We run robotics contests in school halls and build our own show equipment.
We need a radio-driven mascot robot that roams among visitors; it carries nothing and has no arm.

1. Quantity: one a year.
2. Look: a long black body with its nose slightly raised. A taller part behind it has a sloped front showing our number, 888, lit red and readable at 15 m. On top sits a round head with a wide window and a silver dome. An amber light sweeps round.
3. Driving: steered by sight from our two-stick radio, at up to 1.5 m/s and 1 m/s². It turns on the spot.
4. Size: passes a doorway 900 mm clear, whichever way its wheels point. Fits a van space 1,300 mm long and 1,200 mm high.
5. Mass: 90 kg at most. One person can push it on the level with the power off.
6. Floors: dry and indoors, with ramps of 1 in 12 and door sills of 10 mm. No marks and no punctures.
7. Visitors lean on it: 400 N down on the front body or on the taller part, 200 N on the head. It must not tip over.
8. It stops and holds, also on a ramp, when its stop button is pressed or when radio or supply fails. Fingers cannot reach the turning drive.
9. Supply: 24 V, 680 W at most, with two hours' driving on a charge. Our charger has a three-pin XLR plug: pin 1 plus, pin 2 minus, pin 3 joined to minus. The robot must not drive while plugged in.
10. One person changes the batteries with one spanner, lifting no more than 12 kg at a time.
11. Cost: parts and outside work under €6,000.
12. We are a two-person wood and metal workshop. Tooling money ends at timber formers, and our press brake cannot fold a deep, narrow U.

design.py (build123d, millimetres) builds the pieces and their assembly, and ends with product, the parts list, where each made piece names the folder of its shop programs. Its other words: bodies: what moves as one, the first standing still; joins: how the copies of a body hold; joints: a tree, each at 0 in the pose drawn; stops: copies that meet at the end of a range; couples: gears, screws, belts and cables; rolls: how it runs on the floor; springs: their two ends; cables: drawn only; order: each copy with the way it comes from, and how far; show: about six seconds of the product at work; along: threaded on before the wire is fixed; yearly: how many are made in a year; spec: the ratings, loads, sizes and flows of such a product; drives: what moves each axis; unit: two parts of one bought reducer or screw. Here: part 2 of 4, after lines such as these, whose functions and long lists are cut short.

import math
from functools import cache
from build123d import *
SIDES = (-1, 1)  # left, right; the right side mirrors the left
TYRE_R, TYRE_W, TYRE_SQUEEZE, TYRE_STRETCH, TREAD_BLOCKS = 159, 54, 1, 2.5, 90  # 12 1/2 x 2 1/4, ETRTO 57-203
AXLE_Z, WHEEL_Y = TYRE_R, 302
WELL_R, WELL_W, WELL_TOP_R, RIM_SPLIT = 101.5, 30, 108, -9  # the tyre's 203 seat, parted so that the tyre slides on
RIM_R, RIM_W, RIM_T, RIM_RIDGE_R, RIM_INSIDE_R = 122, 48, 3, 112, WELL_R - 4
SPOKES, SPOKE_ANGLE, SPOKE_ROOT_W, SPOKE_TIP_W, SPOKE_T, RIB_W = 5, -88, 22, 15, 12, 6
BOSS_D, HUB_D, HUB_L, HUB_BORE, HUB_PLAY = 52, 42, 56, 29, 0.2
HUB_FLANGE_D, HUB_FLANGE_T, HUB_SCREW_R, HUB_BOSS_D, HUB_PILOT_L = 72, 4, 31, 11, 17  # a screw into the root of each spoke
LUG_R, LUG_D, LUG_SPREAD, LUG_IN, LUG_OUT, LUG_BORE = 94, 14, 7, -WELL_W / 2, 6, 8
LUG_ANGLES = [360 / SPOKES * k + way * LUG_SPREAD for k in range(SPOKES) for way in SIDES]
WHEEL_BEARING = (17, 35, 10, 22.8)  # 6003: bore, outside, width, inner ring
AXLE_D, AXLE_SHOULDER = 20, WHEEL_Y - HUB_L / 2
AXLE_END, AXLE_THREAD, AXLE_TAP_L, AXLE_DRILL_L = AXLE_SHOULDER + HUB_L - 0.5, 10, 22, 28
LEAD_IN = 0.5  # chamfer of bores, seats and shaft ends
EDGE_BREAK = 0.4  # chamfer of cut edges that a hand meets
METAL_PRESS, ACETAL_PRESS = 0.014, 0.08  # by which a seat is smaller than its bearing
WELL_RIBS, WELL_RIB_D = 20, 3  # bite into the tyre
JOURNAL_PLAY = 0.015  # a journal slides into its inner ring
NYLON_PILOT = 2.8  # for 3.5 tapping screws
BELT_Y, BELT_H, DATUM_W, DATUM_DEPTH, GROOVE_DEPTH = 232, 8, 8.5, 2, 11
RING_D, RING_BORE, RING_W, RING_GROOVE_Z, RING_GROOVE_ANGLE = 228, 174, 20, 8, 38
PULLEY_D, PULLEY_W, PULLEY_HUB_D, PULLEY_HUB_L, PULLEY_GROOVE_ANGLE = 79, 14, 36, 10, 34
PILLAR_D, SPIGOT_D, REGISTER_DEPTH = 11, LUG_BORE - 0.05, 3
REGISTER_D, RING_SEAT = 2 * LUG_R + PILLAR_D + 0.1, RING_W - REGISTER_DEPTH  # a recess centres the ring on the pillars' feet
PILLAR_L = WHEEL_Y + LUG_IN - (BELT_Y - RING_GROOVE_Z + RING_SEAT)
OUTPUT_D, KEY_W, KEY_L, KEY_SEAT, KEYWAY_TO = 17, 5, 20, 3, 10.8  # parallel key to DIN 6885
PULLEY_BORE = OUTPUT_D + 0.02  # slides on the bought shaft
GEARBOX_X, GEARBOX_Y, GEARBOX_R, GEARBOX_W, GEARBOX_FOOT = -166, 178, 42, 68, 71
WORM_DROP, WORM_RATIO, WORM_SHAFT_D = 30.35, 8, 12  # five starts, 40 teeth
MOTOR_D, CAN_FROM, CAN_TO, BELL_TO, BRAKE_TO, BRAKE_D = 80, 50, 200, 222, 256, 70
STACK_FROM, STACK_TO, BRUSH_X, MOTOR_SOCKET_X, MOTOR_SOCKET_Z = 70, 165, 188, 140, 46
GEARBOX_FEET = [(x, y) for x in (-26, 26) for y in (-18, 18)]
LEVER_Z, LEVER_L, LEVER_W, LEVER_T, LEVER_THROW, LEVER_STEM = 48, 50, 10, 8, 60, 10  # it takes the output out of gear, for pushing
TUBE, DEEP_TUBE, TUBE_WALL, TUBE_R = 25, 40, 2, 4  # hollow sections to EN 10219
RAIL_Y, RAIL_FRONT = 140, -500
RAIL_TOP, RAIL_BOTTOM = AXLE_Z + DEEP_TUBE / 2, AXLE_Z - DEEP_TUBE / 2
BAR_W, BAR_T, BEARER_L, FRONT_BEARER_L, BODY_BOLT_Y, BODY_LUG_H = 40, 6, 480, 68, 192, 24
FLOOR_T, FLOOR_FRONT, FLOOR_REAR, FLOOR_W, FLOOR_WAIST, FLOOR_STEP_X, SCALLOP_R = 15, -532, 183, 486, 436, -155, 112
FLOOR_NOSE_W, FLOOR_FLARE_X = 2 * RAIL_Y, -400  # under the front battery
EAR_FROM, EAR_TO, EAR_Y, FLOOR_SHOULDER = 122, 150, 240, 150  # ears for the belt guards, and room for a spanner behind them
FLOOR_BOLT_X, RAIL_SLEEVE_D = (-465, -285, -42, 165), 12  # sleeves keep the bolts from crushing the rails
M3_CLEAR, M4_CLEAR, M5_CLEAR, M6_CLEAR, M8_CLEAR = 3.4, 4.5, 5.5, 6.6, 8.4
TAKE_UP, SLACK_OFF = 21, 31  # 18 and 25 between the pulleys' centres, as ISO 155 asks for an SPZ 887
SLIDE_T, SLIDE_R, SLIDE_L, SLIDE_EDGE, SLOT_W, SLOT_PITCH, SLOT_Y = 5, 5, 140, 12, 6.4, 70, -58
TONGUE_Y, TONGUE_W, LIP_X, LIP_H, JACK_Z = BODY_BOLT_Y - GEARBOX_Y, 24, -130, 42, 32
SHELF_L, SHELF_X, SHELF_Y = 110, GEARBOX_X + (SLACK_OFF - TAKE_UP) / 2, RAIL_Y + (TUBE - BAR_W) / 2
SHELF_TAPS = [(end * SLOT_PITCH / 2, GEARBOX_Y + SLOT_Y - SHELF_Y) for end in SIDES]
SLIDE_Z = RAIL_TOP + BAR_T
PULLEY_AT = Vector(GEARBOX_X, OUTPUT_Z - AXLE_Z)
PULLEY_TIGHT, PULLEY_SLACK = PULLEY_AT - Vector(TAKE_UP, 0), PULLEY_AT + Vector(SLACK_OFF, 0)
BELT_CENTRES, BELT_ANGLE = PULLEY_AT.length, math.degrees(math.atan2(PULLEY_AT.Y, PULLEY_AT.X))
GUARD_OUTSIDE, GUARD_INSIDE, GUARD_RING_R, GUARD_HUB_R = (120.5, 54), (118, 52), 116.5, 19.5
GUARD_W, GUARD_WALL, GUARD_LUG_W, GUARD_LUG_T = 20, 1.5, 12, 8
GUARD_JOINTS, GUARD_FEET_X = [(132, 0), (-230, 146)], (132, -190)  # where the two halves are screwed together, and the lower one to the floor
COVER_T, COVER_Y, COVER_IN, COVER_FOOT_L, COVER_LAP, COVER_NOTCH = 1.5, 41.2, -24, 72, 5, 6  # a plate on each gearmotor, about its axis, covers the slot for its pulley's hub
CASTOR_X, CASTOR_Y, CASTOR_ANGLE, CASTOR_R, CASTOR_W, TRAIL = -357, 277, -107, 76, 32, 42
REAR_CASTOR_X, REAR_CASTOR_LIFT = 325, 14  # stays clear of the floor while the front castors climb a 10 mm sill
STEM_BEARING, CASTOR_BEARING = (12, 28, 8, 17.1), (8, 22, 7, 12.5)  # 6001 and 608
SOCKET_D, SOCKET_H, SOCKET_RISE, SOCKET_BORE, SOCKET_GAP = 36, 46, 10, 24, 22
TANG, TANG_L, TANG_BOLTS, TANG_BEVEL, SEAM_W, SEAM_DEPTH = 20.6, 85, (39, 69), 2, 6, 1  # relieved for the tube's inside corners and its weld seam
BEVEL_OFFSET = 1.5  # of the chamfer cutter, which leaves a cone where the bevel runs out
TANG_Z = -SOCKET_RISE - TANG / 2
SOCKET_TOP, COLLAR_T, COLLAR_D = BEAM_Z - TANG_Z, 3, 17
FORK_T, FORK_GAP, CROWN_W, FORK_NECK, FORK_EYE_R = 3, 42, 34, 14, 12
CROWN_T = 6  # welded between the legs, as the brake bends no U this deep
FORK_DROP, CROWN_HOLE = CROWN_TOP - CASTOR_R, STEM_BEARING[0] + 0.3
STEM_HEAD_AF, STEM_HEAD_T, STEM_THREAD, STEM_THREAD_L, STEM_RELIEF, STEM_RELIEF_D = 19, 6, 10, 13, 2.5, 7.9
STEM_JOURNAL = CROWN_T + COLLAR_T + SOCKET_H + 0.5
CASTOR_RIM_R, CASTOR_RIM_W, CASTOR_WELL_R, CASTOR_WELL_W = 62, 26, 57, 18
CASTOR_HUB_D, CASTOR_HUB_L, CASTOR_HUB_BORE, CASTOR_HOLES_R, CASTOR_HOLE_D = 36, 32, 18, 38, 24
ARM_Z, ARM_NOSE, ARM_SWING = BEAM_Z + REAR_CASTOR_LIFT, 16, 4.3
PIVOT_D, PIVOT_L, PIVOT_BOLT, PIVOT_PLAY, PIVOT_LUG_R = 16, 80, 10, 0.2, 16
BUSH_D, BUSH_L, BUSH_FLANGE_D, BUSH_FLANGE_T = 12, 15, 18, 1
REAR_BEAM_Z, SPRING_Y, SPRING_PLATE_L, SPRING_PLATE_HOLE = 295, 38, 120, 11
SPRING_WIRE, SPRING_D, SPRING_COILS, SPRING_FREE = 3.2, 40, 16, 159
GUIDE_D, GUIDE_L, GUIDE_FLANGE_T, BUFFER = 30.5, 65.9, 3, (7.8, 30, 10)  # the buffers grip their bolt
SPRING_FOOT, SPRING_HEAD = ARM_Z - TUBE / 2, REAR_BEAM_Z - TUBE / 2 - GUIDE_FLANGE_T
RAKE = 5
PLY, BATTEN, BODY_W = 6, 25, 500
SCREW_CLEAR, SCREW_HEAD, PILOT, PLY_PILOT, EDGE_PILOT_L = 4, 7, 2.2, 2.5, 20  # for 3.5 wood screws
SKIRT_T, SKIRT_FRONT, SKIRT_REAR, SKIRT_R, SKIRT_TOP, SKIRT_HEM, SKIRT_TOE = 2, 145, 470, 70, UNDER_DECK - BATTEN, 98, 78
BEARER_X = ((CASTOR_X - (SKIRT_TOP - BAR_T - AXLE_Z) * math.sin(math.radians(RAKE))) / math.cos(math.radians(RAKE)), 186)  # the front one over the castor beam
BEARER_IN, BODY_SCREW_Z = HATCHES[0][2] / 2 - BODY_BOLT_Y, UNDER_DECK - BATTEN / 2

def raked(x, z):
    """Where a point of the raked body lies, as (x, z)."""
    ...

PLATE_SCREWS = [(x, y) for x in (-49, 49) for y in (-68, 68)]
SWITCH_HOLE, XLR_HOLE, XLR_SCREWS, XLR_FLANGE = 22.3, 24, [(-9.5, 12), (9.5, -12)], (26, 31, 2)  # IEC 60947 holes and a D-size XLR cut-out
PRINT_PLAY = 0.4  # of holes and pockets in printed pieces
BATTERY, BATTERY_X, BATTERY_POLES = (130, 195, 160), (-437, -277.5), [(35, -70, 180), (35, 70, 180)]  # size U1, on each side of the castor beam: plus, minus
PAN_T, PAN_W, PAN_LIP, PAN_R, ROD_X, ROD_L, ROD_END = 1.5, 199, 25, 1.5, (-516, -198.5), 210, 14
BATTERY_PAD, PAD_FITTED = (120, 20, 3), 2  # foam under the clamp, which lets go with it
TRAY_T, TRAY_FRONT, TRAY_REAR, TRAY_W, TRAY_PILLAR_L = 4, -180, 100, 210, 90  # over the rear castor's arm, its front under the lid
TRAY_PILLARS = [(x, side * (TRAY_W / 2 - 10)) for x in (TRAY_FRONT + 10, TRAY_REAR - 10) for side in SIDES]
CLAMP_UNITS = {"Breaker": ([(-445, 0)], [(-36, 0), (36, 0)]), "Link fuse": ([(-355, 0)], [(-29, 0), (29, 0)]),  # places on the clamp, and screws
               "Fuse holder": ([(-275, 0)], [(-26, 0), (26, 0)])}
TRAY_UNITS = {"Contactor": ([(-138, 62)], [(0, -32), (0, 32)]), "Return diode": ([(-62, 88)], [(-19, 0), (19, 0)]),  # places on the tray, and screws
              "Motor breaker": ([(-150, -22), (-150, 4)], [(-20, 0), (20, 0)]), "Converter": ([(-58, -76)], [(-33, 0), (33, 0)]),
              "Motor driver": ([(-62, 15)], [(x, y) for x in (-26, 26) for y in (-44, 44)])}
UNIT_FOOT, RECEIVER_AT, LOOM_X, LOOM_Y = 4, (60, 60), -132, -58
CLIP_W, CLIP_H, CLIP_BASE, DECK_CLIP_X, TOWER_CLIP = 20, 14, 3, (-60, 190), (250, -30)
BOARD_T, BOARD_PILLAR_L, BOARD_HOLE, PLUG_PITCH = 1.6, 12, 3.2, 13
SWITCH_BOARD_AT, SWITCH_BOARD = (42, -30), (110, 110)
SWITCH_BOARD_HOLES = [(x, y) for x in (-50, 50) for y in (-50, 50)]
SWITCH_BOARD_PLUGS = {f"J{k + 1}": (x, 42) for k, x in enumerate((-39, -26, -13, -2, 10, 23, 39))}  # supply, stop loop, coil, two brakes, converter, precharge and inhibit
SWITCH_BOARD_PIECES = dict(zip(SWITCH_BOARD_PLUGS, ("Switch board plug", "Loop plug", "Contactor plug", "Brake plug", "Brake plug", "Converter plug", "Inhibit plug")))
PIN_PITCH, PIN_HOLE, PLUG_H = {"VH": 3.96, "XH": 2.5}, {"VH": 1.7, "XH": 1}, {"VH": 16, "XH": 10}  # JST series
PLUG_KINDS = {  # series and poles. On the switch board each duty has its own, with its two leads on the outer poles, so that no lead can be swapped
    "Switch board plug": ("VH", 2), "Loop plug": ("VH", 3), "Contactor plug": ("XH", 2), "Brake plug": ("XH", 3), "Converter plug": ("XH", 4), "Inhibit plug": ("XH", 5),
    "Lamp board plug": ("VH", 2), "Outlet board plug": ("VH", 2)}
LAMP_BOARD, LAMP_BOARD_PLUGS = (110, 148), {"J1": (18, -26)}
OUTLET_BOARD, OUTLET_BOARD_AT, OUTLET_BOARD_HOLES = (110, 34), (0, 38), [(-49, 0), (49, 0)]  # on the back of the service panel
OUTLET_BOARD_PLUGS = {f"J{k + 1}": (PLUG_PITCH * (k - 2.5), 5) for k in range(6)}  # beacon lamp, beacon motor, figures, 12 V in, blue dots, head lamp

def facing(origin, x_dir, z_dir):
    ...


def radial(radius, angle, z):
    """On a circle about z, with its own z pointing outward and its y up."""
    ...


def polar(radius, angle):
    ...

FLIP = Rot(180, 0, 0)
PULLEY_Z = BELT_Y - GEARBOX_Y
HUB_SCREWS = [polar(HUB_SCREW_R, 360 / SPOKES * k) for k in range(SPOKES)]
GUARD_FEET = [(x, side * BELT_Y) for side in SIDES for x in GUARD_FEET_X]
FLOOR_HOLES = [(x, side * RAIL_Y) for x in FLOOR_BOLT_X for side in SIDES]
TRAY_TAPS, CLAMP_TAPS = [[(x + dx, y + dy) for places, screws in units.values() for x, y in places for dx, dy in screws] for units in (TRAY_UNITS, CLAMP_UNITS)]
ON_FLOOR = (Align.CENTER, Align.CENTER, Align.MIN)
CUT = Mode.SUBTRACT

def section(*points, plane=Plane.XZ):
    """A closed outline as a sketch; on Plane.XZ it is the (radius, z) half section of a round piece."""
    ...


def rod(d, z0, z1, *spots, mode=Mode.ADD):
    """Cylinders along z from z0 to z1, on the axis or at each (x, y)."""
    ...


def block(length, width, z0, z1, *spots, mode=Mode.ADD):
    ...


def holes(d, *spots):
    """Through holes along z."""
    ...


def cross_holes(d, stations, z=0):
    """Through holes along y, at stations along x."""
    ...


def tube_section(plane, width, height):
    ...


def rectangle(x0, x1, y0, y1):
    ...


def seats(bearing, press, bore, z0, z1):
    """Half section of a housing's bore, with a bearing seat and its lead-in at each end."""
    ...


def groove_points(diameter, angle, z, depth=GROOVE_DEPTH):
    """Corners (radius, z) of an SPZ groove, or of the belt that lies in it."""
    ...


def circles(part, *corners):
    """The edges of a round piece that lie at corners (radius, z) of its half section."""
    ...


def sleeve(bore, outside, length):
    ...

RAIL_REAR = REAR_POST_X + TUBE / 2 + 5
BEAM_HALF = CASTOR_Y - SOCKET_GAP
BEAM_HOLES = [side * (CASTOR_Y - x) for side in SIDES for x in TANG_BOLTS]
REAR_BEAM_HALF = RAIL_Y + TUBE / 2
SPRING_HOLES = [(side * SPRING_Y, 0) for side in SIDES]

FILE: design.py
STUB_END, STUB_HOLES = REAR_CASTOR_X - SOCKET_GAP, [REAR_CASTOR_X - x for x in TANG_BOLTS]
POST_JACK_Z = SLIDE_Z + JACK_Z - RAIL_TOP - TUBE
FRONT_POST_L = raked(BEARER_X[0], SKIRT_TOP - BAR_T)[1] - RAIL_TOP - TUBE
REAR_POST_L = raked(BEARER_X[1], SKIRT_TOP - BAR_T)[1] - RAIL_TOP
AXLE_HOLE, SLEEVE_HOLE, RAIL_SLEEVE = AXLE_D + 0.2, RAIL_SLEEVE_D + 0.2, (M6_CLEAR, RAIL_SLEEVE_D, DEEP_TUBE)
PIVOT_HOLE, PIVOT_TUBE = PIVOT_D + 0.2, (BUSH_D, PIVOT_D, PIVOT_L)


@cache
def make_rail():
    with BuildPart() as rail:
        extrude(tube_section(Plane.YZ.offset(RAIL_FRONT), TUBE, DEEP_TUBE), RAIL_REAR - RAIL_FRONT)
        cross_holes(AXLE_HOLE, [0])
        holes(SLEEVE_HOLE, *[(x, 0) for x in FLOOR_BOLT_X])
    return rail.part


@cache
def make_rail_sleeve():
    return sleeve(*RAIL_SLEEVE)


@cache
def make_axle():
    journal = (WHEEL_BEARING[0] - JOURNAL_PLAY) / 2
    with BuildPart() as axle:
        revolve(section((0, 0), (AXLE_D / 2, 0), (AXLE_D / 2, AXLE_SHOULDER), (journal, AXLE_SHOULDER), (journal, AXLE_END - LEAD_IN),
                        (journal - LEAD_IN, AXLE_END), (0, AXLE_END)), Axis.Z)
        rod(AXLE_THREAD, AXLE_END - AXLE_TAP_L, AXLE_END, mode=CUT)
        rod(AXLE_THREAD - 1.5, AXLE_END - AXLE_DRILL_L, AXLE_END, mode=CUT)
        mirror(about=Plane.XY)
    return axle.part


@cache
def make_castor_beam():
    with BuildPart() as beam:
        extrude(tube_section(Plane.YZ, TUBE, TUBE), BEAM_HALF, both=True)
        cross_holes(M6_CLEAR, BEAM_HOLES)
    return beam.part


@cache
def make_rear_beam():
    with BuildPart() as beam:
        extrude(tube_section(Plane.YZ, DEEP_TUBE, TUBE), REAR_BEAM_HALF, both=True)
        holes(M8_CLEAR, *SPRING_HOLES)
    return beam.part


def post(length):
    with BuildPart() as part:
        extrude(tube_section(Plane.XY, TUBE, TUBE), length + TUBE)
        split(bisect_by=Plane(Pos(0, 0, length) * Rot(0, RAKE, 0)), keep=Keep.BOTTOM)
    return part.part


@cache
def make_front_post():
    with BuildPart() as front:
        add(post(FRONT_POST_L))
        with Locations((0, 0, POST_JACK_Z)):
            Cylinder(M6_CLEAR / 2, 2 * TUBE, rotation=(0, 90, 0), mode=CUT)
    return front.part


@cache
def make_rear_post():
    return post(REAR_POST_L)


@cache
def make_bearer():
    with BuildPart() as bearer:
        Box(BEARER_L, BAR_W, BAR_T)
    return bearer.part


def tapped_bar(start, end, *spots):
    """Flat bar along x, tapped M6."""
    with BuildPart() as bar:
        block(end - start, BAR_W, -BAR_T / 2, BAR_T / 2, ((start + end) / 2, 0))
        holes(6, *spots)
    return bar.part


TAPPED_BARS = {  # start, end, holes
    "Front bearer": (BEARER_IN, BEARER_IN + FRONT_BEARER_L, (0, 0)),
    "Body lug": (-BATTEN / 2, BODY_LUG_H - BATTEN / 2, (0, 0)),
    "Motor shelf": (-SHELF_L / 2, SHELF_L / 2, *SHELF_TAPS),
}


@cache
def make_front_bearer():
    return tapped_bar(*TAPPED_BARS["Front bearer"])


@cache
def make_body_lug():
    return tapped_bar(*TAPPED_BARS["Body lug"])


@cache
def make_motor_shelf():
    return tapped_bar(*TAPPED_BARS["Motor shelf"])


def slide_plan(end):
    """The flat of the right slide, with its tongue as far as end."""
    x, inner, knee = SLIDE_L / 2, SLOT_Y - SLIDE_EDGE, SHELF_Y + BAR_W / 4 - GEARBOX_Y
    near, far = TONGUE_Y - TONGUE_W / 2, TONGUE_Y + TONGUE_W / 2
    with BuildSketch() as plan:
        Polygon((-x, inner), (x, inner), (x, knee), (GEARBOX_R - 6, far), (end, far), (end, near), (-GEARBOX_R - 6, near), (-x, knee), align=None)
        fillet([corner for corner in plan.vertices() if corner.X > end + 1], 4)
        with Locations(*[(way * SLOT_PITCH / 2, SLOT_Y) for way in SIDES]):
            SlotCenterToCenter(TAKE_UP + SLACK_OFF, SLOT_W, mode=CUT)
        with Locations(*GEARBOX_FEET):
            Circle(M6_CLEAR / 2, mode=CUT)
    return plan.sketch


@cache
def make_right_slide():
    heel = SLIDE_R + SLIDE_T
    lip = section((LIP_X, heel), (LIP_X + SLIDE_T, heel), (LIP_X + SLIDE_T, LIP_H), (LIP_X, LIP_H), plane=Plane.XZ.offset(-TONGUE_Y))
    with BuildPart() as slide:
        extrude(slide_plan(LIP_X + heel), SLIDE_T, dir=(0, 0, 1))
        revolve(slide.faces().sort_by(Axis.X)[0], Axis((LIP_X + heel, 0, heel), (0, 1, 0)), 90)
        extrude(lip, TONGUE_W / 2, both=True)
        with Locations((LIP_X, TONGUE_Y, JACK_Z)):
            Cylinder(3, 4 * SLIDE_T, rotation=(0, 90, 0), mode=CUT)  # tapped M6 for the jack screw
    return slide.part


@cache
def make_left_slide():
    return mirrored(make_right_slide(), Plane.XZ)


@cache
def make_slot_cover():
    """Folded once, with its foot under the slide. Its two ends are alike, so that one shape serves both sides."""
    hub_z, reach = SLIDE_T + GEARBOX_FOOT, GUARD_HUB_R + COVER_LAP
    with BuildPart() as cover:
        with BuildSketch(Plane.YZ) as fold:
            Polygon((COVER_IN, 0), (COVER_IN, -COVER_T), (COVER_Y + COVER_T, -COVER_T), (COVER_Y + COVER_T, hub_z + reach), (COVER_Y, hub_z + reach), (COVER_Y, 0), align=None)
            fillet([corner for corner in fold.vertices() if corner.X > 0 and abs(corner.Y) < 0.01], COVER_T)
            fillet([corner for corner in fold.vertices() if corner.X > 0 and corner.Y < -0.01], 2 * COVER_T)
        extrude(amount=TAKE_UP + SLACK_OFF + reach, both=True)
        block(BODY_W, BODY_W, -BATTEN, hub_z - reach, *[(side * (COVER_FOOT_L + BODY_W) / 2, 0) for side in SIDES], mode=CUT)
        holes(M6_CLEAR, *GEARBOX_FEET)
        with Locations((0, COVER_Y, hub_z)):
            Cylinder(GUARD_HUB_R, 4 * COVER_T, rotation=(90, 0, 0), mode=CUT)
        block(COVER_NOTCH, 4 * COVER_T, hub_z, hub_z + 2 * reach, (0, COVER_Y), mode=CUT)  # the way to the pulley's set screw
    return cover.part


@cache
def make_floor():
    half = [(FLOOR_FRONT, FLOOR_NOSE_W / 2), (FLOOR_FLARE_X, FLOOR_W / 2), (FLOOR_STEP_X, FLOOR_W / 2), (FLOOR_STEP_X, FLOOR_WAIST / 2),  # the belts pass beside the waist
            (EAR_FROM, FLOOR_WAIST / 2), (EAR_FROM, EAR_Y), (EAR_TO, EAR_Y), (FLOOR_REAR, FLOOR_SHOULDER)]
    with BuildPart() as floor:
        with BuildSketch() as plan:
            Polygon(*[(x, -y) for x, y in half], *reversed(half), align=None)
            with Locations((CASTOR_X, -CASTOR_Y), (CASTOR_X, CASTOR_Y)):
                Circle(SCALLOP_R, mode=CUT)
            fillet(plan.vertices(), 8)
        extrude(amount=FLOOR_T)
        holes(M6_CLEAR, *FLOOR_HOLES, *TRAY_PILLARS, *[(x, 0) for x in ROD_X])
        holes(SCREW_CLEAR, *GUARD_FEET)
    return floor.part


# ================================================================ The rear castor's arm

@cache
def make_rear_stub():
    with BuildPart() as stub:
        extrude(tube_section(Plane.YZ.offset(-ARM_NOSE), TUBE, TUBE), STUB_END + ARM_NOSE)
        cross_holes(PIVOT_HOLE, [0])
        cross_holes(M6_CLEAR, STUB_HOLES)
    return stub.part


@cache
def make_pivot_lug():
    """Its origin is on the axle, which passes through it."""
    with BuildPart() as lug:
        with BuildSketch():
            SlotCenterPoint((0, (ARM_Z - AXLE_Z) / 2), (0, 0), 2 * PIVOT_LUG_R)
        extrude(amount=BAR_T)
        holes(AXLE_HOLE, (0, 0))
        holes(PIVOT_BOLT + PIVOT_PLAY, (0, ARM_Z - AXLE_Z))
    return lug.part


@cache
def make_pivot_tube():
    return sleeve(*PIVOT_TUBE)


@cache
def make_pivot_bush():
    with BuildPart() as bush:
        rod(BUSH_D + ACETAL_PRESS, BUSH_FLANGE_T - BUSH_L, 0)
        chamfer(bush.edges().sort_by(Axis.Z)[0], LEAD_IN)
        rod(BUSH_FLANGE_D, 0, BUSH_FLANGE_T)
        holes(PIVOT_BOLT + 0.1, (0, 0))
    return bush.part


@cache
def make_spring_plate():
    with BuildPart() as plate:
        Box(SPRING_PLATE_L, BAR_W, BAR_T)
        holes(SPRING_PLATE_HOLE, *SPRING_HOLES)
    return plate.part


@cache
def make_arm_spring():
    return sleeve(SPRING_D - 2 * SPRING_WIRE, SPRING_D, SPRING_HEAD - SPRING_FOOT)


@cache
def make_spring_guide():
    """The spring holds its flange against the rear beam, and the bump buffer lies against its end."""
    with BuildPart() as guide:
        rod(SPRING_D, 0, GUIDE_FLANGE_T)
        rod(GUIDE_D, GUIDE_FLANGE_T, GUIDE_L)
        chamfer(guide.edges().sort_by(Axis.Z)[-1], 1)
        rod(M8_CLEAR, 0, GUIDE_L, mode=CUT)
    return guide.part


# ================================================================ Castors

def socket_plan():
    with BuildSketch(Plane.XY.offset(-SOCKET_RISE)) as plan:
        Circle(SOCKET_D / 2)
        Rectangle(TANG_L, TANG, align=(Align.MIN, Align.CENTER))
        fillet([corner for corner in plan.vertices() if 0 < corner.X < SOCKET_D / 2], 7)
        chamfer(plan.vertices().group_by(Axis.X)[-1], 1)  # leads the tang into the tube
    return plan.sketch


@cache
def make_castor_socket():
    reach, run = TANG_BEVEL + BEVEL_OFFSET, TANG_L - SOCKET_GAP
    with BuildPart() as bevel:
        Cone(0, reach + 1, reach + 1, align=ON_FLOOR)
        extrude(section((0, 0), (reach + 1, reach + 1), (-reach - 1, reach + 1), plane=Plane.YZ), run + 1, dir=(1, 0, 0))
    with BuildPart() as socket:
        extrude(socket_plan(), TANG, dir=(0, 0, -1))
        with Locations(Pos(0, 0, TANG_Z), Pos(0, 0, TANG_Z) * FLIP):
            with Locations(*[(SOCKET_GAP, side * (TANG / 2 + BEVEL_OFFSET), TANG / 2 - reach) for side in SIDES]):
                add(bevel.part, mode=CUT)
        with BuildSketch(Plane.XY.offset(-SOCKET_RISE)):
            SlotCenterPoint((TANG_L, 0), (SOCKET_GAP, 0), SEAM_W)
        extrude(amount=-SEAM_DEPTH, mode=CUT)
        rod(SOCKET_D, -SOCKET_H, 0)
        revolve(seats(STEM_BEARING, METAL_PRESS, SOCKET_BORE, -SOCKET_H, 0), Axis.Z, mode=CUT)
        cross_holes(M6_CLEAR, TANG_BOLTS, TANG_Z)
    return socket.part


@cache
def make_castor_stem():
    r, neck, crest, start = (STEM_BEARING[0] - JOURNAL_PLAY) / 2, STEM_RELIEF_D / 2, STEM_THREAD / 2, STEM_JOURNAL + STEM_RELIEF
    end = start + STEM_THREAD_L
    with BuildPart() as stem:
        with BuildSketch():
            RegularPolygon(STEM_HEAD_AF / 2, 6, major_radius=False)
        extrude(amount=-STEM_HEAD_T)
        revolve(section((0, 0), (r, 0), (r, STEM_JOURNAL - LEAD_IN), (r - LEAD_IN, STEM_JOURNAL), (neck, STEM_JOURNAL), (neck, start),
                        (crest, start), (crest, end - 1), (crest - 1, end), (0, end)), Axis.Z)  # the end is threaded M10
    return stem.part


@cache
def make_fork_crown():
    with BuildPart() as crown:
        block(CROWN_W, FORK_GAP, 0, CROWN_T)
        holes(CROWN_HOLE, (0, 0))
    return crown.part


@cache
def make_fork_leg():
    """Its origin is the middle of its top edge, level with the top of the crown."""
    lean = math.degrees(math.atan2(TRAIL, FORK_DROP - FORK_NECK))
    back, tip, front = [Vector(TRAIL, -FORK_DROP) + Vector(*polar(FORK_EYE_R, lean + turn)) for turn in (0, -90, -180)]
    with BuildPart() as leg:
        with BuildSketch():
            with BuildLine():
                Polyline(front, (-CROWN_W / 2, -FORK_NECK), (-CROWN_W / 2, 0), (CROWN_W / 2, 0), (CROWN_W / 2, -FORK_NECK), back)
                ThreePointArc(back, tip, front)
            make_face()
        extrude(amount=FORK_T, dir=(0, 0, 1))
        holes(M8_CLEAR, (TRAIL, -FORK_DROP))
    return leg.part


CASTOR_HOLES = [polar(CASTOR_HOLES_R, angle) for angle in range(0, 360, 72)]


@cache
def make_castor_wheel():
    half = [(0, CASTOR_HUB_L / 2), (CASTOR_HUB_D / 2, CASTOR_HUB_L / 2), (CASTOR_HUB_D / 2 + 3, CASTOR_RIM_W / 2), (CASTOR_RIM_R, CASTOR_RIM_W / 2),
            (CASTOR_RIM_R, CASTOR_WELL_W / 2), (CASTOR_WELL_R, CASTOR_WELL_W / 2)]
    with BuildPart() as wheel:
        revolve(section(*half, *[(r, -z) for r, z in reversed(half)]), Axis.Z)
        revolve(seats(CASTOR_BEARING, ACETAL_PRESS, CASTOR_HUB_BORE, -CASTOR_HUB_L / 2, CASTOR_HUB_L / 2), Axis.Z, mode=CUT)
        holes(CASTOR_HOLE_D, *CASTOR_HOLES)
    return wheel.part


@cache
def make_castor_tyre():
    """Drawn stretched on its rim; its free bore is 5% smaller."""
    w, well, bore = CASTOR_W / 2, CASTOR_WELL_W / 2, CASTOR_WELL_R
    with BuildPart() as tyre:
        with BuildSketch(Plane.XZ):
            with BuildLine():
                Polyline((CASTOR_RIM_R, w), (CASTOR_RIM_R, well), (bore, well), (bore, -well), (CASTOR_RIM_R, -well), (CASTOR_RIM_R, -w))
                ThreePointArc((CASTOR_RIM_R, -w), (CASTOR_R, 0), (CASTOR_RIM_R, w))
            make_face()
        revolve(axis=Axis.Z)
    return tyre.part


# Spacers and collars, which clamp the bearings' inner rings: bore, outside, length
STEM_SPACER = (STEM_BEARING[0] + 0.2, COLLAR_D, SOCKET_H - 2 * STEM_BEARING[2])
STEM_COLLAR = (STEM_BEARING[0] + 0.2, COLLAR_D, COLLAR_T)
CASTOR_SPACER = (CASTOR_BEARING[0] + 0.2, 12, CASTOR_HUB_L - 2 * CASTOR_BEARING[2])
CASTOR_COLLAR = (CASTOR_BEARING[0] + 0.2, 12, (FORK_GAP - CASTOR_HUB_L) / 2)
WHEEL_SPACER = (WHEEL_BEARING[0] + 0.2, 22, HUB_L - 2 * WHEEL_BEARING[2])


@cache
def make_stem_spacer():
    return sleeve(*STEM_SPACER)


@cache
def make_stem_collar():
    return sleeve(*STEM_COLLAR)


@cache
def make_castor_spacer():
    return sleeve(*CASTOR_SPACER)


@cache
def make_castor_collar():
    return sleeve(*CASTOR_COLLAR)


# ================================================================ Drive wheels and belts

@cache
def make_wheel_spacer():
    return sleeve(*WHEEL_SPACER)


@cache
def make_ring_pillar():
    """Its spigot passes through the lugs of both rim halves, so that the screw clamps metal and not nylon."""
    with BuildPart() as pillar:
        rod(PILLAR_D, 0, PILLAR_L)
        rod(SPIGOT_D, PILLAR_L, PILLAR_L + LUG_OUT - LUG_IN)
        chamfer(pillar.edges().sort_by(Axis.Z)[-1], 0.2)
        rod(M5_CLEAR, 0, PILLAR_L + LUG_OUT - LUG_IN, mode=CUT)
    return pillar.part


LUG_SPOTS = [polar(LUG_R, angle) for angle in LUG_ANGLES]


def rim_half(way):
    """Half section of the rim from where it is parted to one flange, which flares round the tyre and has a ridge outside. A bevel leads the tyre on."""
    well, lip = WELL_W / 2, RIM_W / 2
    ridge = (well + RIM_T + lip) / 2
    flange = [(WELL_R, well), (WELL_TOP_R, well), (RIM_R, lip - RIM_T), (RIM_R, lip), (RIM_R - 4, lip), (RIM_RIDGE_R + 2, ridge), (RIM_RIDGE_R - 2, ridge),
              (WELL_TOP_R - 1, well + RIM_T), (RIM_INSIDE_R + RIM_T, well + RIM_T), (RIM_INSIDE_R, well)]
    return section((RIM_INSIDE_R, RIM_SPLIT), (WELL_R - TYRE_STRETCH, RIM_SPLIT), (WELL_R, RIM_SPLIT + way * TYRE_STRETCH), *[(r, way * z) for r, z in flange])


@cache
def make_wheel():
    boss_in, boss_out, reach = HUB_FLANGE_T - HUB_L / 2, HUB_L / 2 - 1, RIM_INSIDE_R + 2
    with BuildPart() as spoke:
        extrude(section((0, -SPOKE_ROOT_W / 2), (reach, -SPOKE_TIP_W / 2), (reach, SPOKE_TIP_W / 2), (0, SPOKE_ROOT_W / 2), plane=Plane.XY), SPOKE_T / 2, both=True)
        extrude(section((0, boss_in + 2), (reach, RIM_SPLIT + 1), (reach, SPOKE_T / 2 + 3), (0, boss_out)), RIB_W / 2, both=True)
    with BuildPart() as wheel:
        revolve(rim_half(1), Axis.Z)
        revolve(section((0, boss_in), (BOSS_D / 2, boss_in), (BOSS_D / 2, -SPOKE_T / 2), (BOSS_D / 2 + 6, -SPOKE_T / 2 + 1), (BOSS_D / 2 + 6, SPOKE_T / 2 + 1),
                        (BOSS_D / 2, SPOKE_T), (BOSS_D / 2 - 1, boss_out), (0, boss_out)), Axis.Z)
        with PolarLocations(0, SPOKES):
            add(spoke.part)
        rod(HUB_BOSS_D, boss_in, 0, *HUB_SCREWS)
        rod(NYLON_PILOT, boss_in, boss_in + HUB_PILOT_L, *HUB_SCREWS, mode=CUT)
        rod(LUG_D, RIM_SPLIT, LUG_OUT, *LUG_SPOTS)
        rod(PILLAR_D, LUG_OUT, RIM_W / 2, *LUG_SPOTS, mode=CUT)  # room for the washers
        holes(LUG_BORE, *LUG_SPOTS)
        with PolarLocations(WELL_R - 0.5, WELL_RIBS, start_angle=180 / WELL_RIBS):
            Cylinder(WELL_RIB_D / 2, WELL_W / 2 + 1, align=ON_FLOOR)
        rod(HUB_D + HUB_PLAY, boss_in, boss_out, mode=CUT)
    return wheel.part


@cache
def make_rim_ring():
    """The inboard half of the rim. The ring screws draw it up to the wheel, and so clamp the tyre."""
    with BuildPart() as half:
        revolve(rim_half(-1), Axis.Z)
        rod(LUG_D, LUG_IN, RIM_SPLIT, *LUG_SPOTS)
        rod(PILLAR_D + 0.5, -RIM_W / 2, LUG_IN, *LUG_SPOTS, mode=CUT)  # room for the pillars
        holes(LUG_BORE, *LUG_SPOTS)
    return half.part


@cache
def make_tyre():
    """Its foot is drawn as it is sold: the rim stretches it and squeezes it."""
    bead, foot, wall_r, shoulder = RIM_W / 2 - RIM_T, WELL_W / 2 + TYRE_SQUEEZE, RIM_R + 14, (TYRE_R - 8, TYRE_W / 2 - 7)
    with BuildPart() as tyre:
        with BuildSketch(Plane.XZ):
            with BuildLine():
                Polyline((RIM_R, bead), (WELL_TOP_R, foot), (WELL_R - TYRE_STRETCH, foot), (WELL_R - TYRE_STRETCH, -foot), (WELL_TOP_R, -foot), (RIM_R, -bead))
                for way in SIDES:
                    ThreePointArc((RIM_R, way * bead), (wall_r, way * TYRE_W / 2), (shoulder[0], way * shoulder[1]))
                ThreePointArc((shoulder[0], -shoulder[1]), (TYRE_R, 0), shoulder)
            make_face()
            with Locations((TYRE_R, -4), (TYRE_R, 4), (TYRE_R - 2, -11), (TYRE_R - 2, 11)):
                Rectangle(5, 1.6, mode=CUT)  # tread grooves
        revolve(axis=Axis.Z)
        with PolarLocations(TYRE_R - 5, TREAD_BLOCKS):
            with Locations((0, 0, -shoulder[1]), (0, 0, shoulder[1])):
                Box(12, 2.5, 10, mode=CUT)  # sipes in the shoulders
    return tyre.part


@cache
def make_wheel_hub():
    z = HUB_L / 2
    with BuildPart() as hub:
        revolve(section((0, -z), (HUB_FLANGE_D / 2, -z), (HUB_FLANGE_D / 2, HUB_FLANGE_T - z), (HUB_D / 2, HUB_FLANGE_T - z),
                        (HUB_D / 2, z - LEAD_IN), (HUB_D / 2 - LEAD_IN, z), (0, z)), Axis.Z)
        revolve(seats(WHEEL_BEARING, METAL_PRESS, HUB_BORE, -z, z), Axis.Z, mode=CUT)
        rod(SCREW_CLEAR, -z, HUB_FLANGE_T - z, *HUB_SCREWS, mode=CUT)
    return hub.part


@cache
def make_belt_ring():
    register = REGISTER_D / 2
    with BuildPart() as ring:
        revolve(section((RING_BORE / 2, 0), (RING_D / 2, 0), *groove_points(RING_D, RING_GROOVE_ANGLE, RING_GROOVE_Z), (RING_D / 2, RING_W),
                        (register + LEAD_IN, RING_W), (register, RING_W - LEAD_IN), (register, RING_SEAT), (RING_BORE / 2, RING_SEAT)), Axis.Z)
        chamfer(circles(ring, (RING_BORE / 2, 0), (RING_BORE / 2, RING_SEAT), (RING_D / 2, 0), (RING_D / 2, RING_W)), EDGE_BREAK)
        rod(5, 0, RING_SEAT, *LUG_SPOTS, mode=CUT)  # tapped M5
    return ring.part


@cache
def make_motor_pulley():
    z, back, bore = PULLEY_W / 2, -PULLEY_W / 2 - PULLEY_HUB_L, PULLEY_BORE / 2
    with BuildPart() as pulley:
        revolve(section((bore, back + LEAD_IN), (bore + LEAD_IN, back), (PULLEY_HUB_D / 2, back), (PULLEY_HUB_D / 2, -z), (PULLEY_D / 2, -z),
                        *groove_points(PULLEY_D, PULLEY_GROOVE_ANGLE, 0), (PULLEY_D / 2, z), (bore, z)), Axis.Z)
        block(KEYWAY_TO, KEY_W, back, z, (KEYWAY_TO / 2, 0), mode=CUT)
        with Locations(radial(0, 0, back + PULLEY_HUB_L / 2)):
            Cylinder(2, PULLEY_HUB_D, align=ON_FLOOR, mode=CUT)  # tapped M4, over the key
    return pulley.part


@cache
def make_belt():
    """The ring's centre is the origin, and the motor pulley lies along +x."""
    centres, angle = BELT_CENTRES, (RING_GROOVE_ANGLE + PULLEY_GROOVE_ANGLE) / 2
    leave = math.degrees(math.acos((RING_D - PULLEY_D) / 2 / centres))
    run = centres * math.sin(math.radians(leave))
    on_ring = Rot(0, 0, leave) * section(*groove_points(RING_D, angle, 0, BELT_H))
    on_pulley = Pos(centres, 0, 0) * Rot(0, 0, -leave) * section(*groove_points(PULLEY_D, angle, 0, BELT_H))
    with BuildPart() as belt:
        revolve(on_ring, Axis.Z, 360 - 2 * leave)
        extrude(on_ring, run, dir=polar(1, leave - 90))
        revolve(on_pulley, Axis((centres, 0, 0), (0, 0, 1)), 2 * leave)
        extrude(on_pulley, run, dir=polar(1, -leave - 90))
    return belt.part

def belt_loop(ring_r, pulley_r, pulleys=(PULLEY_AT,)):
    """The outline round a circle on the axle and one at each place of the pulley, taken anticlockwise."""
    circles = [(Vector(), ring_r), *[(pulley, pulley_r) for pulley in pulleys]]
    leaves = [math.degrees(math.atan2((b - a).Y, (b - a).X) - math.acos((r - s) / (b - a).length)) for (a, r), (b, s) in zip(circles, circles[1:] + circles[:1])]
    arcs = [[centre + Vector(*polar(r, start + k * ((end - start) % 360) / 2)) for k in range(3)] for (centre, r), start, end in zip(circles, leaves[-1:] + leaves, leaves)]
    with BuildSketch() as loop:
        with BuildLine():
            for arc, onward in zip(arcs, arcs[1:] + arcs[:1]):
                ThreePointArc(*arc)
                Line(arc[-1], onward[0])
        make_face()
    return loop.sketch


def guard(upper):
    """Half of the left belt's case, with room for the pulley's whole travel.

    The lower half is open outward, for laying the belt on; a cheek of the upper half and the box's side shut it.
    """
    (rear_x, rear_y), (front_x, front_y), floor, far = *GUARD_JOINTS, RAIL_BOTTOM - AXLE_Z, 2 * BELT_CENTRES
    up, travel, outer_wall = Vector(0, 1, 0), (PULLEY_SLACK, PULLEY_TIGHT), Pos(0, 0, GUARD_W / 2 - GUARD_WALL)
    above = section((far, rear_y), (0, rear_y), (0, PULLEY_AT.Y), PULLEY_TIGHT, (PULLEY_TIGHT.X, front_y), (-far, front_y), (-far, far), (far, far), plane=Plane.XY)

    def opening(play, front, step):
        beside_ring = -GUARD_RING_R - 2 - play
        reach = section((front, -far), (beside_ring, -far), (beside_ring, step), (0, step), (0, far), (front, far), plane=Plane.XY)
        return outer_wall * (belt_loop(*[r - play for r in GUARD_INSIDE], travel) & reach)

    with BuildPart() as half:
        extrude(belt_loop(*GUARD_OUTSIDE, travel), GUARD_W / 2, both=True)
        for lug in (rectangle(rear_x - 16, rear_x + 6, floor, rear_y + GUARD_LUG_T), rectangle(front_x - 6, front_x + 20, front_y - 25, front_y + GUARD_LUG_T),
                    rectangle(GUARD_FEET_X[1] - 10, GUARD_FEET_X[1] + 10, floor, PULLEY_AT.Y / 2)):
            extrude(lug, GUARD_LUG_W / 2, both=True)
        extrude(belt_loop(*GUARD_INSIDE, travel), GUARD_W / 2 - GUARD_WALL, both=True, mode=CUT)
        with BuildSketch():
            SlotCenterPoint((PULLEY_SLACK + PULLEY_TIGHT) / 2, PULLEY_TIGHT, 2 * GUARD_HUB_R)
        extrude(amount=-GUARD_W, mode=CUT)
        extrude(above, GUARD_W, both=True, mode=Mode.INTERSECT if upper else CUT)
        if upper:
            extrude(opening(PRINT_PLAY, PULLEY_TIGHT.X + PRINT_PLAY, rear_y), GUARD_WALL, dir=(0, 0, 1))
        else:
            extrude(opening(0, -far, floor), GUARD_WALL, dir=(0, 0, 1), mode=CUT)
            with Locations(*[facing((x, floor), (1, 0, 0), up) for x in GUARD_FEET_X]):
                Cylinder(NYLON_PILOT / 2, 12, align=ON_FLOOR, mode=CUT)
        holes(2 * GUARD_RING_R, (0, 0))
        with Locations(*[facing(joint, (1, 0, 0), up) for joint in GUARD_JOINTS]):
            Cylinder(SCREW_CLEAR / 2 if upper else NYLON_PILOT / 2, 2 * GUARD_LUG_T + 3, mode=CUT)
    return half.part


@cache
def make_left_lower_guard():
    return guard(upper=False)


@cache
def make_right_lower_guard():
    return mirrored(make_left_lower_guard(), Plane.XY)


@cache
def make_left_upper_guard():
    return guard(upper=True)


@cache
def make_right_upper_guard():
    return mirrored(make_left_upper_guard(), Plane.XY)


# ================================================================ Gearmotor, bought whole

@cache
def make_gearbox_case():
    with BuildPart() as case:
        with BuildSketch(Plane.XZ):
            Circle(GEARBOX_R)
            Rectangle(2 * GEARBOX_R, GEARBOX_FOOT, align=(Align.CENTER, Align.MAX))
        extrude(amount=GEARBOX_W / 2 - 6, both=True)
        block(2 * GEARBOX_R, GEARBOX_W, -GEARBOX_FOOT, 10 - GEARBOX_FOOT)
        Cylinder(GEARBOX_R - 5, GEARBOX_W - 6, rotation=(90, 0, 0))  # side covers
        Cylinder(25, GEARBOX_W, rotation=(90, 0, 0))
        with Locations(*[(x, 0, z) for x, z in (polar(31, angle) for angle in range(45, 360, 90))]):
            Cylinder(4, GEARBOX_W, rotation=(90, 0, 0))  # heads of the cover screws
        with Locations(((GEARBOX_R + CAN_FROM) / 2, 0, -WORM_DROP)):
            Cylinder(MOTOR_D / 2, CAN_FROM - GEARBOX_R, rotation=(0, 90, 0))
        rod(4 * LEVER_W, GEARBOX_R - 8, LEVER_Z)  # the freewheel lever's boss and its two stops
        rod(LEVER_W / 2, LEVER_Z, LEVER_Z + LEVER_T, *[polar(1.5 * LEVER_W, 180 + way * (LEVER_THROW / 2 + 30)) for way in SIDES])
        rod(LEVER_STEM + 0.1, LEVER_Z - LEVER_T, LEVER_Z, mode=CUT)
        Cylinder(GEARBOX_R - 6, 28, rotation=(90, 0, 0), mode=CUT)
        Cylinder(20, GEARBOX_W, rotation=(90, 0, 0), mode=CUT)
        with Locations((-37, 0, -WORM_DROP)):
            Cylinder(16, 37 + CAN_FROM, rotation=(0, 90, 0), align=ON_FLOOR, mode=CUT)
        rod(6, -GEARBOX_FOOT, 14 - GEARBOX_FOOT, *GEARBOX_FEET, mode=CUT)
    return case.part


@cache
def make_freewheel_lever():
    with BuildPart() as lever:
        with BuildSketch(Plane.XY.offset(0.2)):
            SlotCenterPoint((LEVER_L / 2, 0), (0, 0), LEVER_W)
            Circle(LEVER_W - 2)
        extrude(amount=LEVER_T)
        rod(LEVER_STEM, -LEVER_T, 0.2)
    return lever.part


@cache
def make_worm_wheel():
    with BuildPart() as wheel:
        rod(46.6, -8, 8)  # to its pitch circle
        rod(22, -13.9, 13.9)
        rod(OUTPUT_D, -14, 14, mode=CUT)
    return wheel.part


@cache
def make_output_shaft():
    end = PULLEY_Z + PULLEY_W / 2
    with BuildPart() as shaft:
        rod(OUTPUT_D, -26, end)
        chamfer(shaft.edges().sort_by(Axis.Z)[-1], LEAD_IN)
        block(KEY_W, KEY_W, PULLEY_Z - 5 - KEY_L / 2, PULLEY_Z - 5 + KEY_L / 2, (OUTPUT_D / 2 - KEY_SEAT + KEY_W / 2, 0), mode=CUT)
    return shaft.part


@cache
def make_gearbox_cap():
    with BuildPart() as cap:
        rod(40, 0, 7)
        rod(34, 0, 5, mode=CUT)
    return cap.part


@cache
def make_output_seal():
    """Drawn free: its rim presses on the case and its lip on the shaft."""
    lip, rim = OUTPUT_D / 2 - 0.5, 20.5
    with BuildPart() as seal:
        revolve(section((lip, 2), (lip + 1.5, 0.5), (lip + 3, 1.5), (lip + 3, 5.5), (rim - 2, 5.5), (rim - 2, 0), (rim, 0), (rim, 7), (lip + 2, 7)), Axis.Z)
    return seal.part


@cache
def make_worm_shaft():
    with BuildPart() as shaft:
        rod(WORM_SHAFT_D, -36, BELL_TO + 5)
        rod(13.5, -16, 16)  # the worm, to its pitch circle
        rod(16, -25.9, -22)
        rod(16, 32, 35.9)
    return shaft.part


@cache
def make_motor_stator():
    """Steel can, magnets, end bell, brushes and the socket for motor and brake."""
    r = MOTOR_D / 2
    with BuildPart() as stator:
        revolve(section((r - 3.5, CAN_FROM), (r, CAN_FROM), (r, CAN_TO), (r - 1, CAN_TO), (r - 1, BELL_TO), (8, BELL_TO), (8, BELL_TO - 4), (16, BELL_TO - 4),
                        (16, CAN_TO + 4), (r - 3.5, CAN_TO + 4), (r - 3.5, STACK_TO), (28, STACK_TO), (28, STACK_FROM), (r - 3.5, STACK_FROM)), Axis.Z)
        with Locations(radial(14.2, 0, BRUSH_X), radial(14.2, 180, BRUSH_X)):
            Box(8, 12, r - 16, align=ON_FLOOR)
        with Locations(radial(r - 3, 0, BRUSH_X), radial(r - 3, 180, BRUSH_X)):
            Cylinder(9, 9, align=ON_FLOOR)
        with Locations(radial(r - 3, 180, MOTOR_SOCKET_X)):
            Box(22, 46, MOTOR_SOCKET_Z + 11 - r, align=ON_FLOOR)
        with Locations(radial(MOTOR_SOCKET_Z, 180, MOTOR_SOCKET_X)):
            Box(16, 40, 8, align=ON_FLOOR, mode=CUT)
    return stator.part


@cache
def make_motor_armature():
    with BuildPart() as armature:
        revolve(section((WORM_SHAFT_D / 2, STACK_FROM - 12), (20, STACK_FROM - 12), (24, STACK_FROM), (27.3, STACK_FROM), (27.3, STACK_TO), (24, STACK_TO),
                        (20, STACK_TO + 12), (14, STACK_TO + 12), (14, BRUSH_X + 10), (WORM_SHAFT_D / 2, BRUSH_X + 10)), Axis.Z)
    return armature.part


@cache
def make_brake():
    with BuildPart() as brake:
        rod(BRAKE_D, BELL_TO, BRAKE_TO)
        chamfer(brake.edges().sort_by(Axis.Z)[-1], 3)
        rod(56, BELL_TO, BELL_TO + 3.6, mode=CUT)
        rod(20, BELL_TO, BELL_TO + 12, mode=CUT)
    return brake.part


@cache
def make_motor_plug():
    with BuildPart() as plug:
        block(40, 16.04, 0, 24)
        block(8, 3, 0, 8, (-10, 6.5), mode=CUT)  # keyway
    return plug.part


# ================================================================ Batteries and electronics

PAN_FROM, PAN_TO = ROD_X[0] - ROD_END, ROD_X[1] + ROD_END
TRAY_BOARD_HOLES = [(SWITCH_BOARD_AT[0] + x, SWITCH_BOARD_AT[1] + y) for x, y in SWITCH_BOARD_HOLES]
ENTRY_D, ENTRY_DEPTH, POLE_BOSS = 7, 6, (18, 12)  # live studs lie under covers, each lead in a hole of its own
BREAKER_STUDS, LINK_STUDS = [(-14, 0, 38), (14, 8, 38), (14, -8, 38)], [(-15, 0, 22), (15, 0, 22)]  # in, out, out; both ends
FUSE_STUDS = [(-14, 0, 24), (14, 6, 24), (14, -6, 24)]  # in, switch board, charger
CONTACTOR_STUDS = [(-8, 15, 38), (-8, -15, 38), (10, 15, 38), (10, -15, 38), (10, -5, 38)]  # in, out, in, out, out
DIODE_STUDS, MOTOR_BREAKER_STUDS = [(7, 0, 12), (-7, 0, 12)], [(9, 0, 20), (-9, 0, 20)]  # cathode, anode; in, out
LOOM_FRONT, LOOM_REAR, LOOM_W, LOOM_H, LOOM_PITCH = -22, 40, 42, 16, 5
LOOM_PINS = [LOOM_PITCH * (k - 3) for k in range(7)]  # charger's plus, minus and inhibit, 12 V plus and minus, stop loop out and back
COIL_TAGS = [(24, -4, 30), (24, 4, 30)]
DRIVER_POWER = [(-22, y, 26) for y in (-30, -18, -6, 6, 18, 30)]  # left motor, minus, plus, right motor
DRIVER_SIGNAL, RECEIVER_PORT = (24, 0, 22), (-16, 0, 15)
CONVERTER_PINS = [(x, y, 24) for x in (16, -16) for y in (-PIN_PITCH["VH"] / 2, PIN_PITCH["VH"] / 2)]  # in, out
CONTACTS, XLR_CONTACTS = [(x, 0, -48) for x in (-8, 8)], [(4, 0, -27), (-4, 0, -27), (0, -4, -27)]  # behind the panel; XLR pins 1 to 3


@cache
def make_battery_pan():
    with BuildPart() as pan:
        with BuildSketch(Plane.YZ.offset(PAN_FROM)):
            RectangleRounded(PAN_W + 2 * PAN_T, 2 * PAN_LIP, PAN_R + PAN_T, align=(Align.CENTER, Align.MIN))
            with Locations((0, PAN_T)):
                RectangleRounded(PAN_W, 2 * PAN_LIP, PAN_R, align=(Align.CENTER, Align.MIN), mode=CUT)
            Rectangle(2 * PAN_W, 2 * PAN_LIP, mode=Mode.INTERSECT)
        extrude(amount=PAN_TO - PAN_FROM)
        holes(M6_CLEAR, *[(x, 0) for x in ROD_X])
    return pan.part


@cache
def make_battery_clamp():
    with BuildPart() as clamp:
        block(PAN_TO - PAN_FROM, BAR_W, -BAR_T / 2, BAR_T / 2, ((PAN_FROM + PAN_TO) / 2, 0))
        holes(M6_CLEAR, *[(x, 0) for x in ROD_X])
        holes(4, *CLAMP_TAPS)  # tapped M4
    return clamp.part


@cache
def make_battery():
    length, width, height = BATTERY
    poles = [pole[:2] for pole in BATTERY_POLES]
    with BuildPart() as battery:
        block(length, width, 0, height)
        fillet(battery.edges().filter_by(Axis.Z), 6)
        chamfer(battery.edges().group_by(Axis.Z)[0], 2)
        block(70, 110, height - 30, height, (-12, 0), mode=CUT)
        block(18, 110, height - 8, height, (-12, 0))  # the lifting handle, over its finger well
        rod(POLE_BOSS[0], height, height + POLE_BOSS[1], *poles)
        rod(10, height, BATTERY_POLES[0][2], *poles)
    return battery.part


@cache
def make_terminal_boot():
    """Drawn free; it is stretched over the pole's boss."""
    grip, top = POLE_BOSS[0] / 2 - 0.3, BATTERY_POLES[0][2] - BATTERY[2] + 4
    with BuildPart() as boot:
        revolve(section((grip, 0), (grip + 3, 0), (grip + 3, top), (ENTRY_D / 2 + 2, top + 6), (ENTRY_D / 2, top + 6), (ENTRY_D / 2, top + 2), (grip, top - 2)), Axis.Z)
    return boot.part


@cache
def make_battery_pad():
    with BuildPart() as pad:
        Box(*BATTERY_PAD, align=ON_FLOOR)
    return pad.part


@cache
def make_tray():
    with BuildPart() as tray:
        with BuildSketch():
            with Locations(((TRAY_FRONT + TRAY_REAR) / 2, 0)):
                RectangleRounded(TRAY_REAR - TRAY_FRONT, TRAY_W, 5)
        extrude(amount=TRAY_T)
        holes(M6_CLEAR, *TRAY_PILLARS)
        holes(M3_CLEAR, *TRAY_BOARD_HOLES)
        holes(4, *TRAY_TAPS)  # tapped M4
    return tray.part


def flanged_unit(name, foot, body, studs):
    """A bought unit on a flange with two screws. foot: length and width; body: length, width and height."""
    with BuildPart() as unit:
        block(*foot, 0, UNIT_FOOT)
        block(*body[:2], UNIT_FOOT, body[2])
        fillet(unit.edges().filter_by(Axis.Z), 2)
        rod(ENTRY_D, body[2] - ENTRY_DEPTH, body[2], *[stud[:2] for stud in studs], mode=CUT)
        holes(M4_CLEAR, *{**CLAMP_UNITS, **TRAY_UNITS}[name][1])
    return unit.part


@cache
def make_breaker():
    with BuildPart() as breaker:
        add(flanged_unit("Breaker", (84, 44), (54, 44, 44), BREAKER_STUDS))
        block(14, 6, 44, 48, (-12, 16))  # trip button
    return breaker.part


@cache
def make_link_fuse():
    return flanged_unit("Link fuse", (68, 24), (46, 24, 28), LINK_STUDS)


@cache
def make_return_diode():
    return flanged_unit("Return diode", (48, 22), (26, 22, 18), DIODE_STUDS)


@cache
def make_motor_breaker():
    with BuildPart() as breaker:
        add(flanged_unit("Motor breaker", (50, 21), (30, 21, 26), MOTOR_BREAKER_STUDS))
        rod(5, 26, 30)  # reset button
    return breaker.part


@cache
def make_fuse_holder():
    with BuildPart() as holder:
        add(flanged_unit("Fuse holder", (62, 30), (40, 30, 30), FUSE_STUDS))
        block(19, 5, 30, 38, (0, -9), (0, 9))  # the two blade fuses
    return holder.part


@cache
def make_contactor():
    with BuildPart() as contactor:
        block(30, 76, 0, UNIT_FOOT)
        rod(42, UNIT_FOOT, 24)
        block(36, 46, 24, 44)
        rod(ENTRY_D, 44 - ENTRY_DEPTH, 44, *[stud[:2] for stud in CONTACTOR_STUDS], mode=CUT)
        block(10, 16, 14, 20, (22, 0))
        block(4, 5, 20, COIL_TAGS[0][2], *[tag[:2] for tag in COIL_TAGS])
        holes(M4_CLEAR, *TRAY_UNITS["Contactor"][1])
    return contactor.part


@cache
def make_converter():
    with BuildPart() as converter:
        block(78, 20, 0, UNIT_FOOT)
        block(52, 50, 0, 18)
        block(48, 2, 18, 23, *[(0, y) for y in (-22, -16, -10, 10, 16, 22)])  # fins
        block(10, 10, 18, CONVERTER_PINS[0][2], (-16, 0), (16, 0))
        holes(M4_CLEAR, *TRAY_UNITS["Converter"][1])
    return converter.part


@cache
def make_motor_driver():
    with BuildPart() as driver:
        block(66, 100, 0, UNIT_FOOT)
        block(62, 76, UNIT_FOOT, 12)
        block(2, 72, 12, 24, *[(x, 0) for x in (-10, -5, 0, 5, 10, 15)])  # fins
        block(12, 11, 12, DRIVER_POWER[0][2], *[terminal[:2] for terminal in DRIVER_POWER])
        block(8, 22, 12, DRIVER_SIGNAL[2], DRIVER_SIGNAL[:2])
        holes(M4_CLEAR, *TRAY_UNITS["Motor driver"][1])
    return driver.part


@cache
def make_receiver():
    with BuildPart() as receiver:
        block(47, 26, 0, 12)
        fillet(receiver.edges().filter_by(Axis.Z), 2)
        block(9, 20, 12, 15, (-16, 0))
        rod(6, 12, 100, (18, 0))  # whip aerial
    return receiver.part


@cache
def make_loom_socket():
    with BuildPart() as socket:
        block(-2 * LOOM_FRONT, LOOM_W, 0, LOOM_H)
        block(20, LOOM_W - 5, 2.5, LOOM_H - 2.5, (12, 0), mode=CUT)
        block(20, 2, LOOM_H - 2.5, LOOM_H - 1.5, (12, 0), mode=CUT)  # keyway
    return socket.part


@cache
def make_loom_plug():
    with BuildPart() as plug:
        block(20, LOOM_W - 4.96, 2.5, LOOM_H - 2.5, (12, 0))
        block(18, 1.6, LOOM_H - 2.5, LOOM_H - 1.7, (13, 0))  # key
        block(LOOM_REAR + LOOM_FRONT, LOOM_W - 4, 2, LOOM_H - 2, ((LOOM_REAR - LOOM_FRONT) / 2, 0))
    return plug.part


@cache
def make_cable_clip():
    """A tie on its base, drawn slack round its leads"""
    with BuildPart() as clip:
        block(25, 25, 0, CLIP_BASE)
        block(5, CLIP_W + 2.4, CLIP_BASE, CLIP_BASE + CLIP_H + 1.2)
        block(5, CLIP_W, CLIP_BASE, CLIP_BASE + CLIP_H, mode=CUT)
    return clip.part


def pin_row(plug):
    """Where a plug's pins stand along its row, from pin 1."""
    series, poles = PLUG_KINDS[plug]
    return [PIN_PITCH[series] * (k - (poles - 1) / 2) for k in range(poles)]


def board(size, screws, plugs, across):
    """plugs: each one's piece and place."""
    with BuildPart() as part:
        with BuildSketch():
            RectangleRounded(*size, 2)
        extrude(amount=BOARD_T)
        holes(BOARD_HOLE, *screws)
        for plug, place in plugs:
            holes(PIN_HOLE[PLUG_KINDS[plug][0]], *[Vector(place) + Vector(across) * pin for pin in pin_row(plug)])
    return part.part


@cache
def make_switch_board():
    return board(SWITCH_BOARD, SWITCH_BOARD_HOLES, zip(SWITCH_BOARD_PIECES.values(), SWITCH_BOARD_PLUGS.values()), (1, 0))


@cache
def make_lamp_board():
    return board(LAMP_BOARD, PLATE_SCREWS, [("Lamp board plug", place) for place in LAMP_BOARD_PLUGS.values()], (0, 1))


@cache
def make_outlet_board():
    return board(OUTLET_BOARD, OUTLET_BOARD_HOLES, [("Outlet board plug", place) for place in OUTLET_BOARD_PLUGS.values()], (1, 0))


@cache
def board_plug(name):
    """A JST plug on its header."""
    series, span = PLUG_KINDS[name][0], 2 * pin_row(name)[-1]
    with BuildPart() as plug:
        if series == "VH":
            block(span + 3.9, 6.8, 0, 3.2)
            block(span + 4.6, 6, 3.2, PLUG_H[series])
            block(4, 2, 2, 12, (0, -4))  # latch
        else:
            block(span + 4.9, 5.8, 0, 7, (0, -0.5))  # the header's shroud
            block(span + 3.2, 4.1, 7, PLUG_H[series], (0, -0.5))
    return plug.part


def panel_control(head):
    """A one-hole panel device; head is the half section of what stands in front of the panel."""
    with BuildPart() as control:
        revolve(section((0, 0), *head), Axis.Z)
        rod(22, -16, 0)
        block(18, 10, -42, -16)
        block(4, 6, CONTACTS[0][2], -42, *[contact[:2] for contact in CONTACTS])
    return control.part


@cache
def make_stop_button():
    return panel_control([(15, 0), (15, 10), (9, 10), (9, 17), (20, 17), (20, 23), (14, 28), (0, 29)])


@cache
def make_key_switch():
    with BuildPart() as switch:
        add(panel_control([(14.5, 0), (14.5, 6), (12, 10), (0, 10)]))
        block(2.5, 20, 10, 30)  # the key
    return switch.part


@cache
def make_charge_socket():
    with BuildPart() as socket:
        with BuildSketch():
            RectangleRounded(*XLR_FLANGE[:2], 3.5)
        extrude(amount=XLR_FLANGE[2])
        rod(XLR_HOLE - 0.4, -20, 0)
        block(3, 3, XLR_CONTACTS[0][2], -20, *[contact[:2] for contact in XLR_CONTACTS])
        holes(3.2, *XLR_SCREWS)
        rod(2.6, -10, 3, *[polar(4, angle) for angle in (0, 180, 270)], mode=CUT)
    return socket.part


# ================================================================ Box, skirt and lid

def batten(start, end, across, down, bolts=()):
    """Square pine along x, with pilot holes across (y) and down (z)."""
    with BuildPart() as part:
        block(end - start, BATTEN, -BATTEN / 2, BATTEN / 2, ((start + end) / 2, 0))
        if across:
            cross_holes(PILOT, across)
        holes(PILOT, *[(x, 0) for x in down])
        for x, d in bolts:
            holes(d, (x, 0))
    return part.part
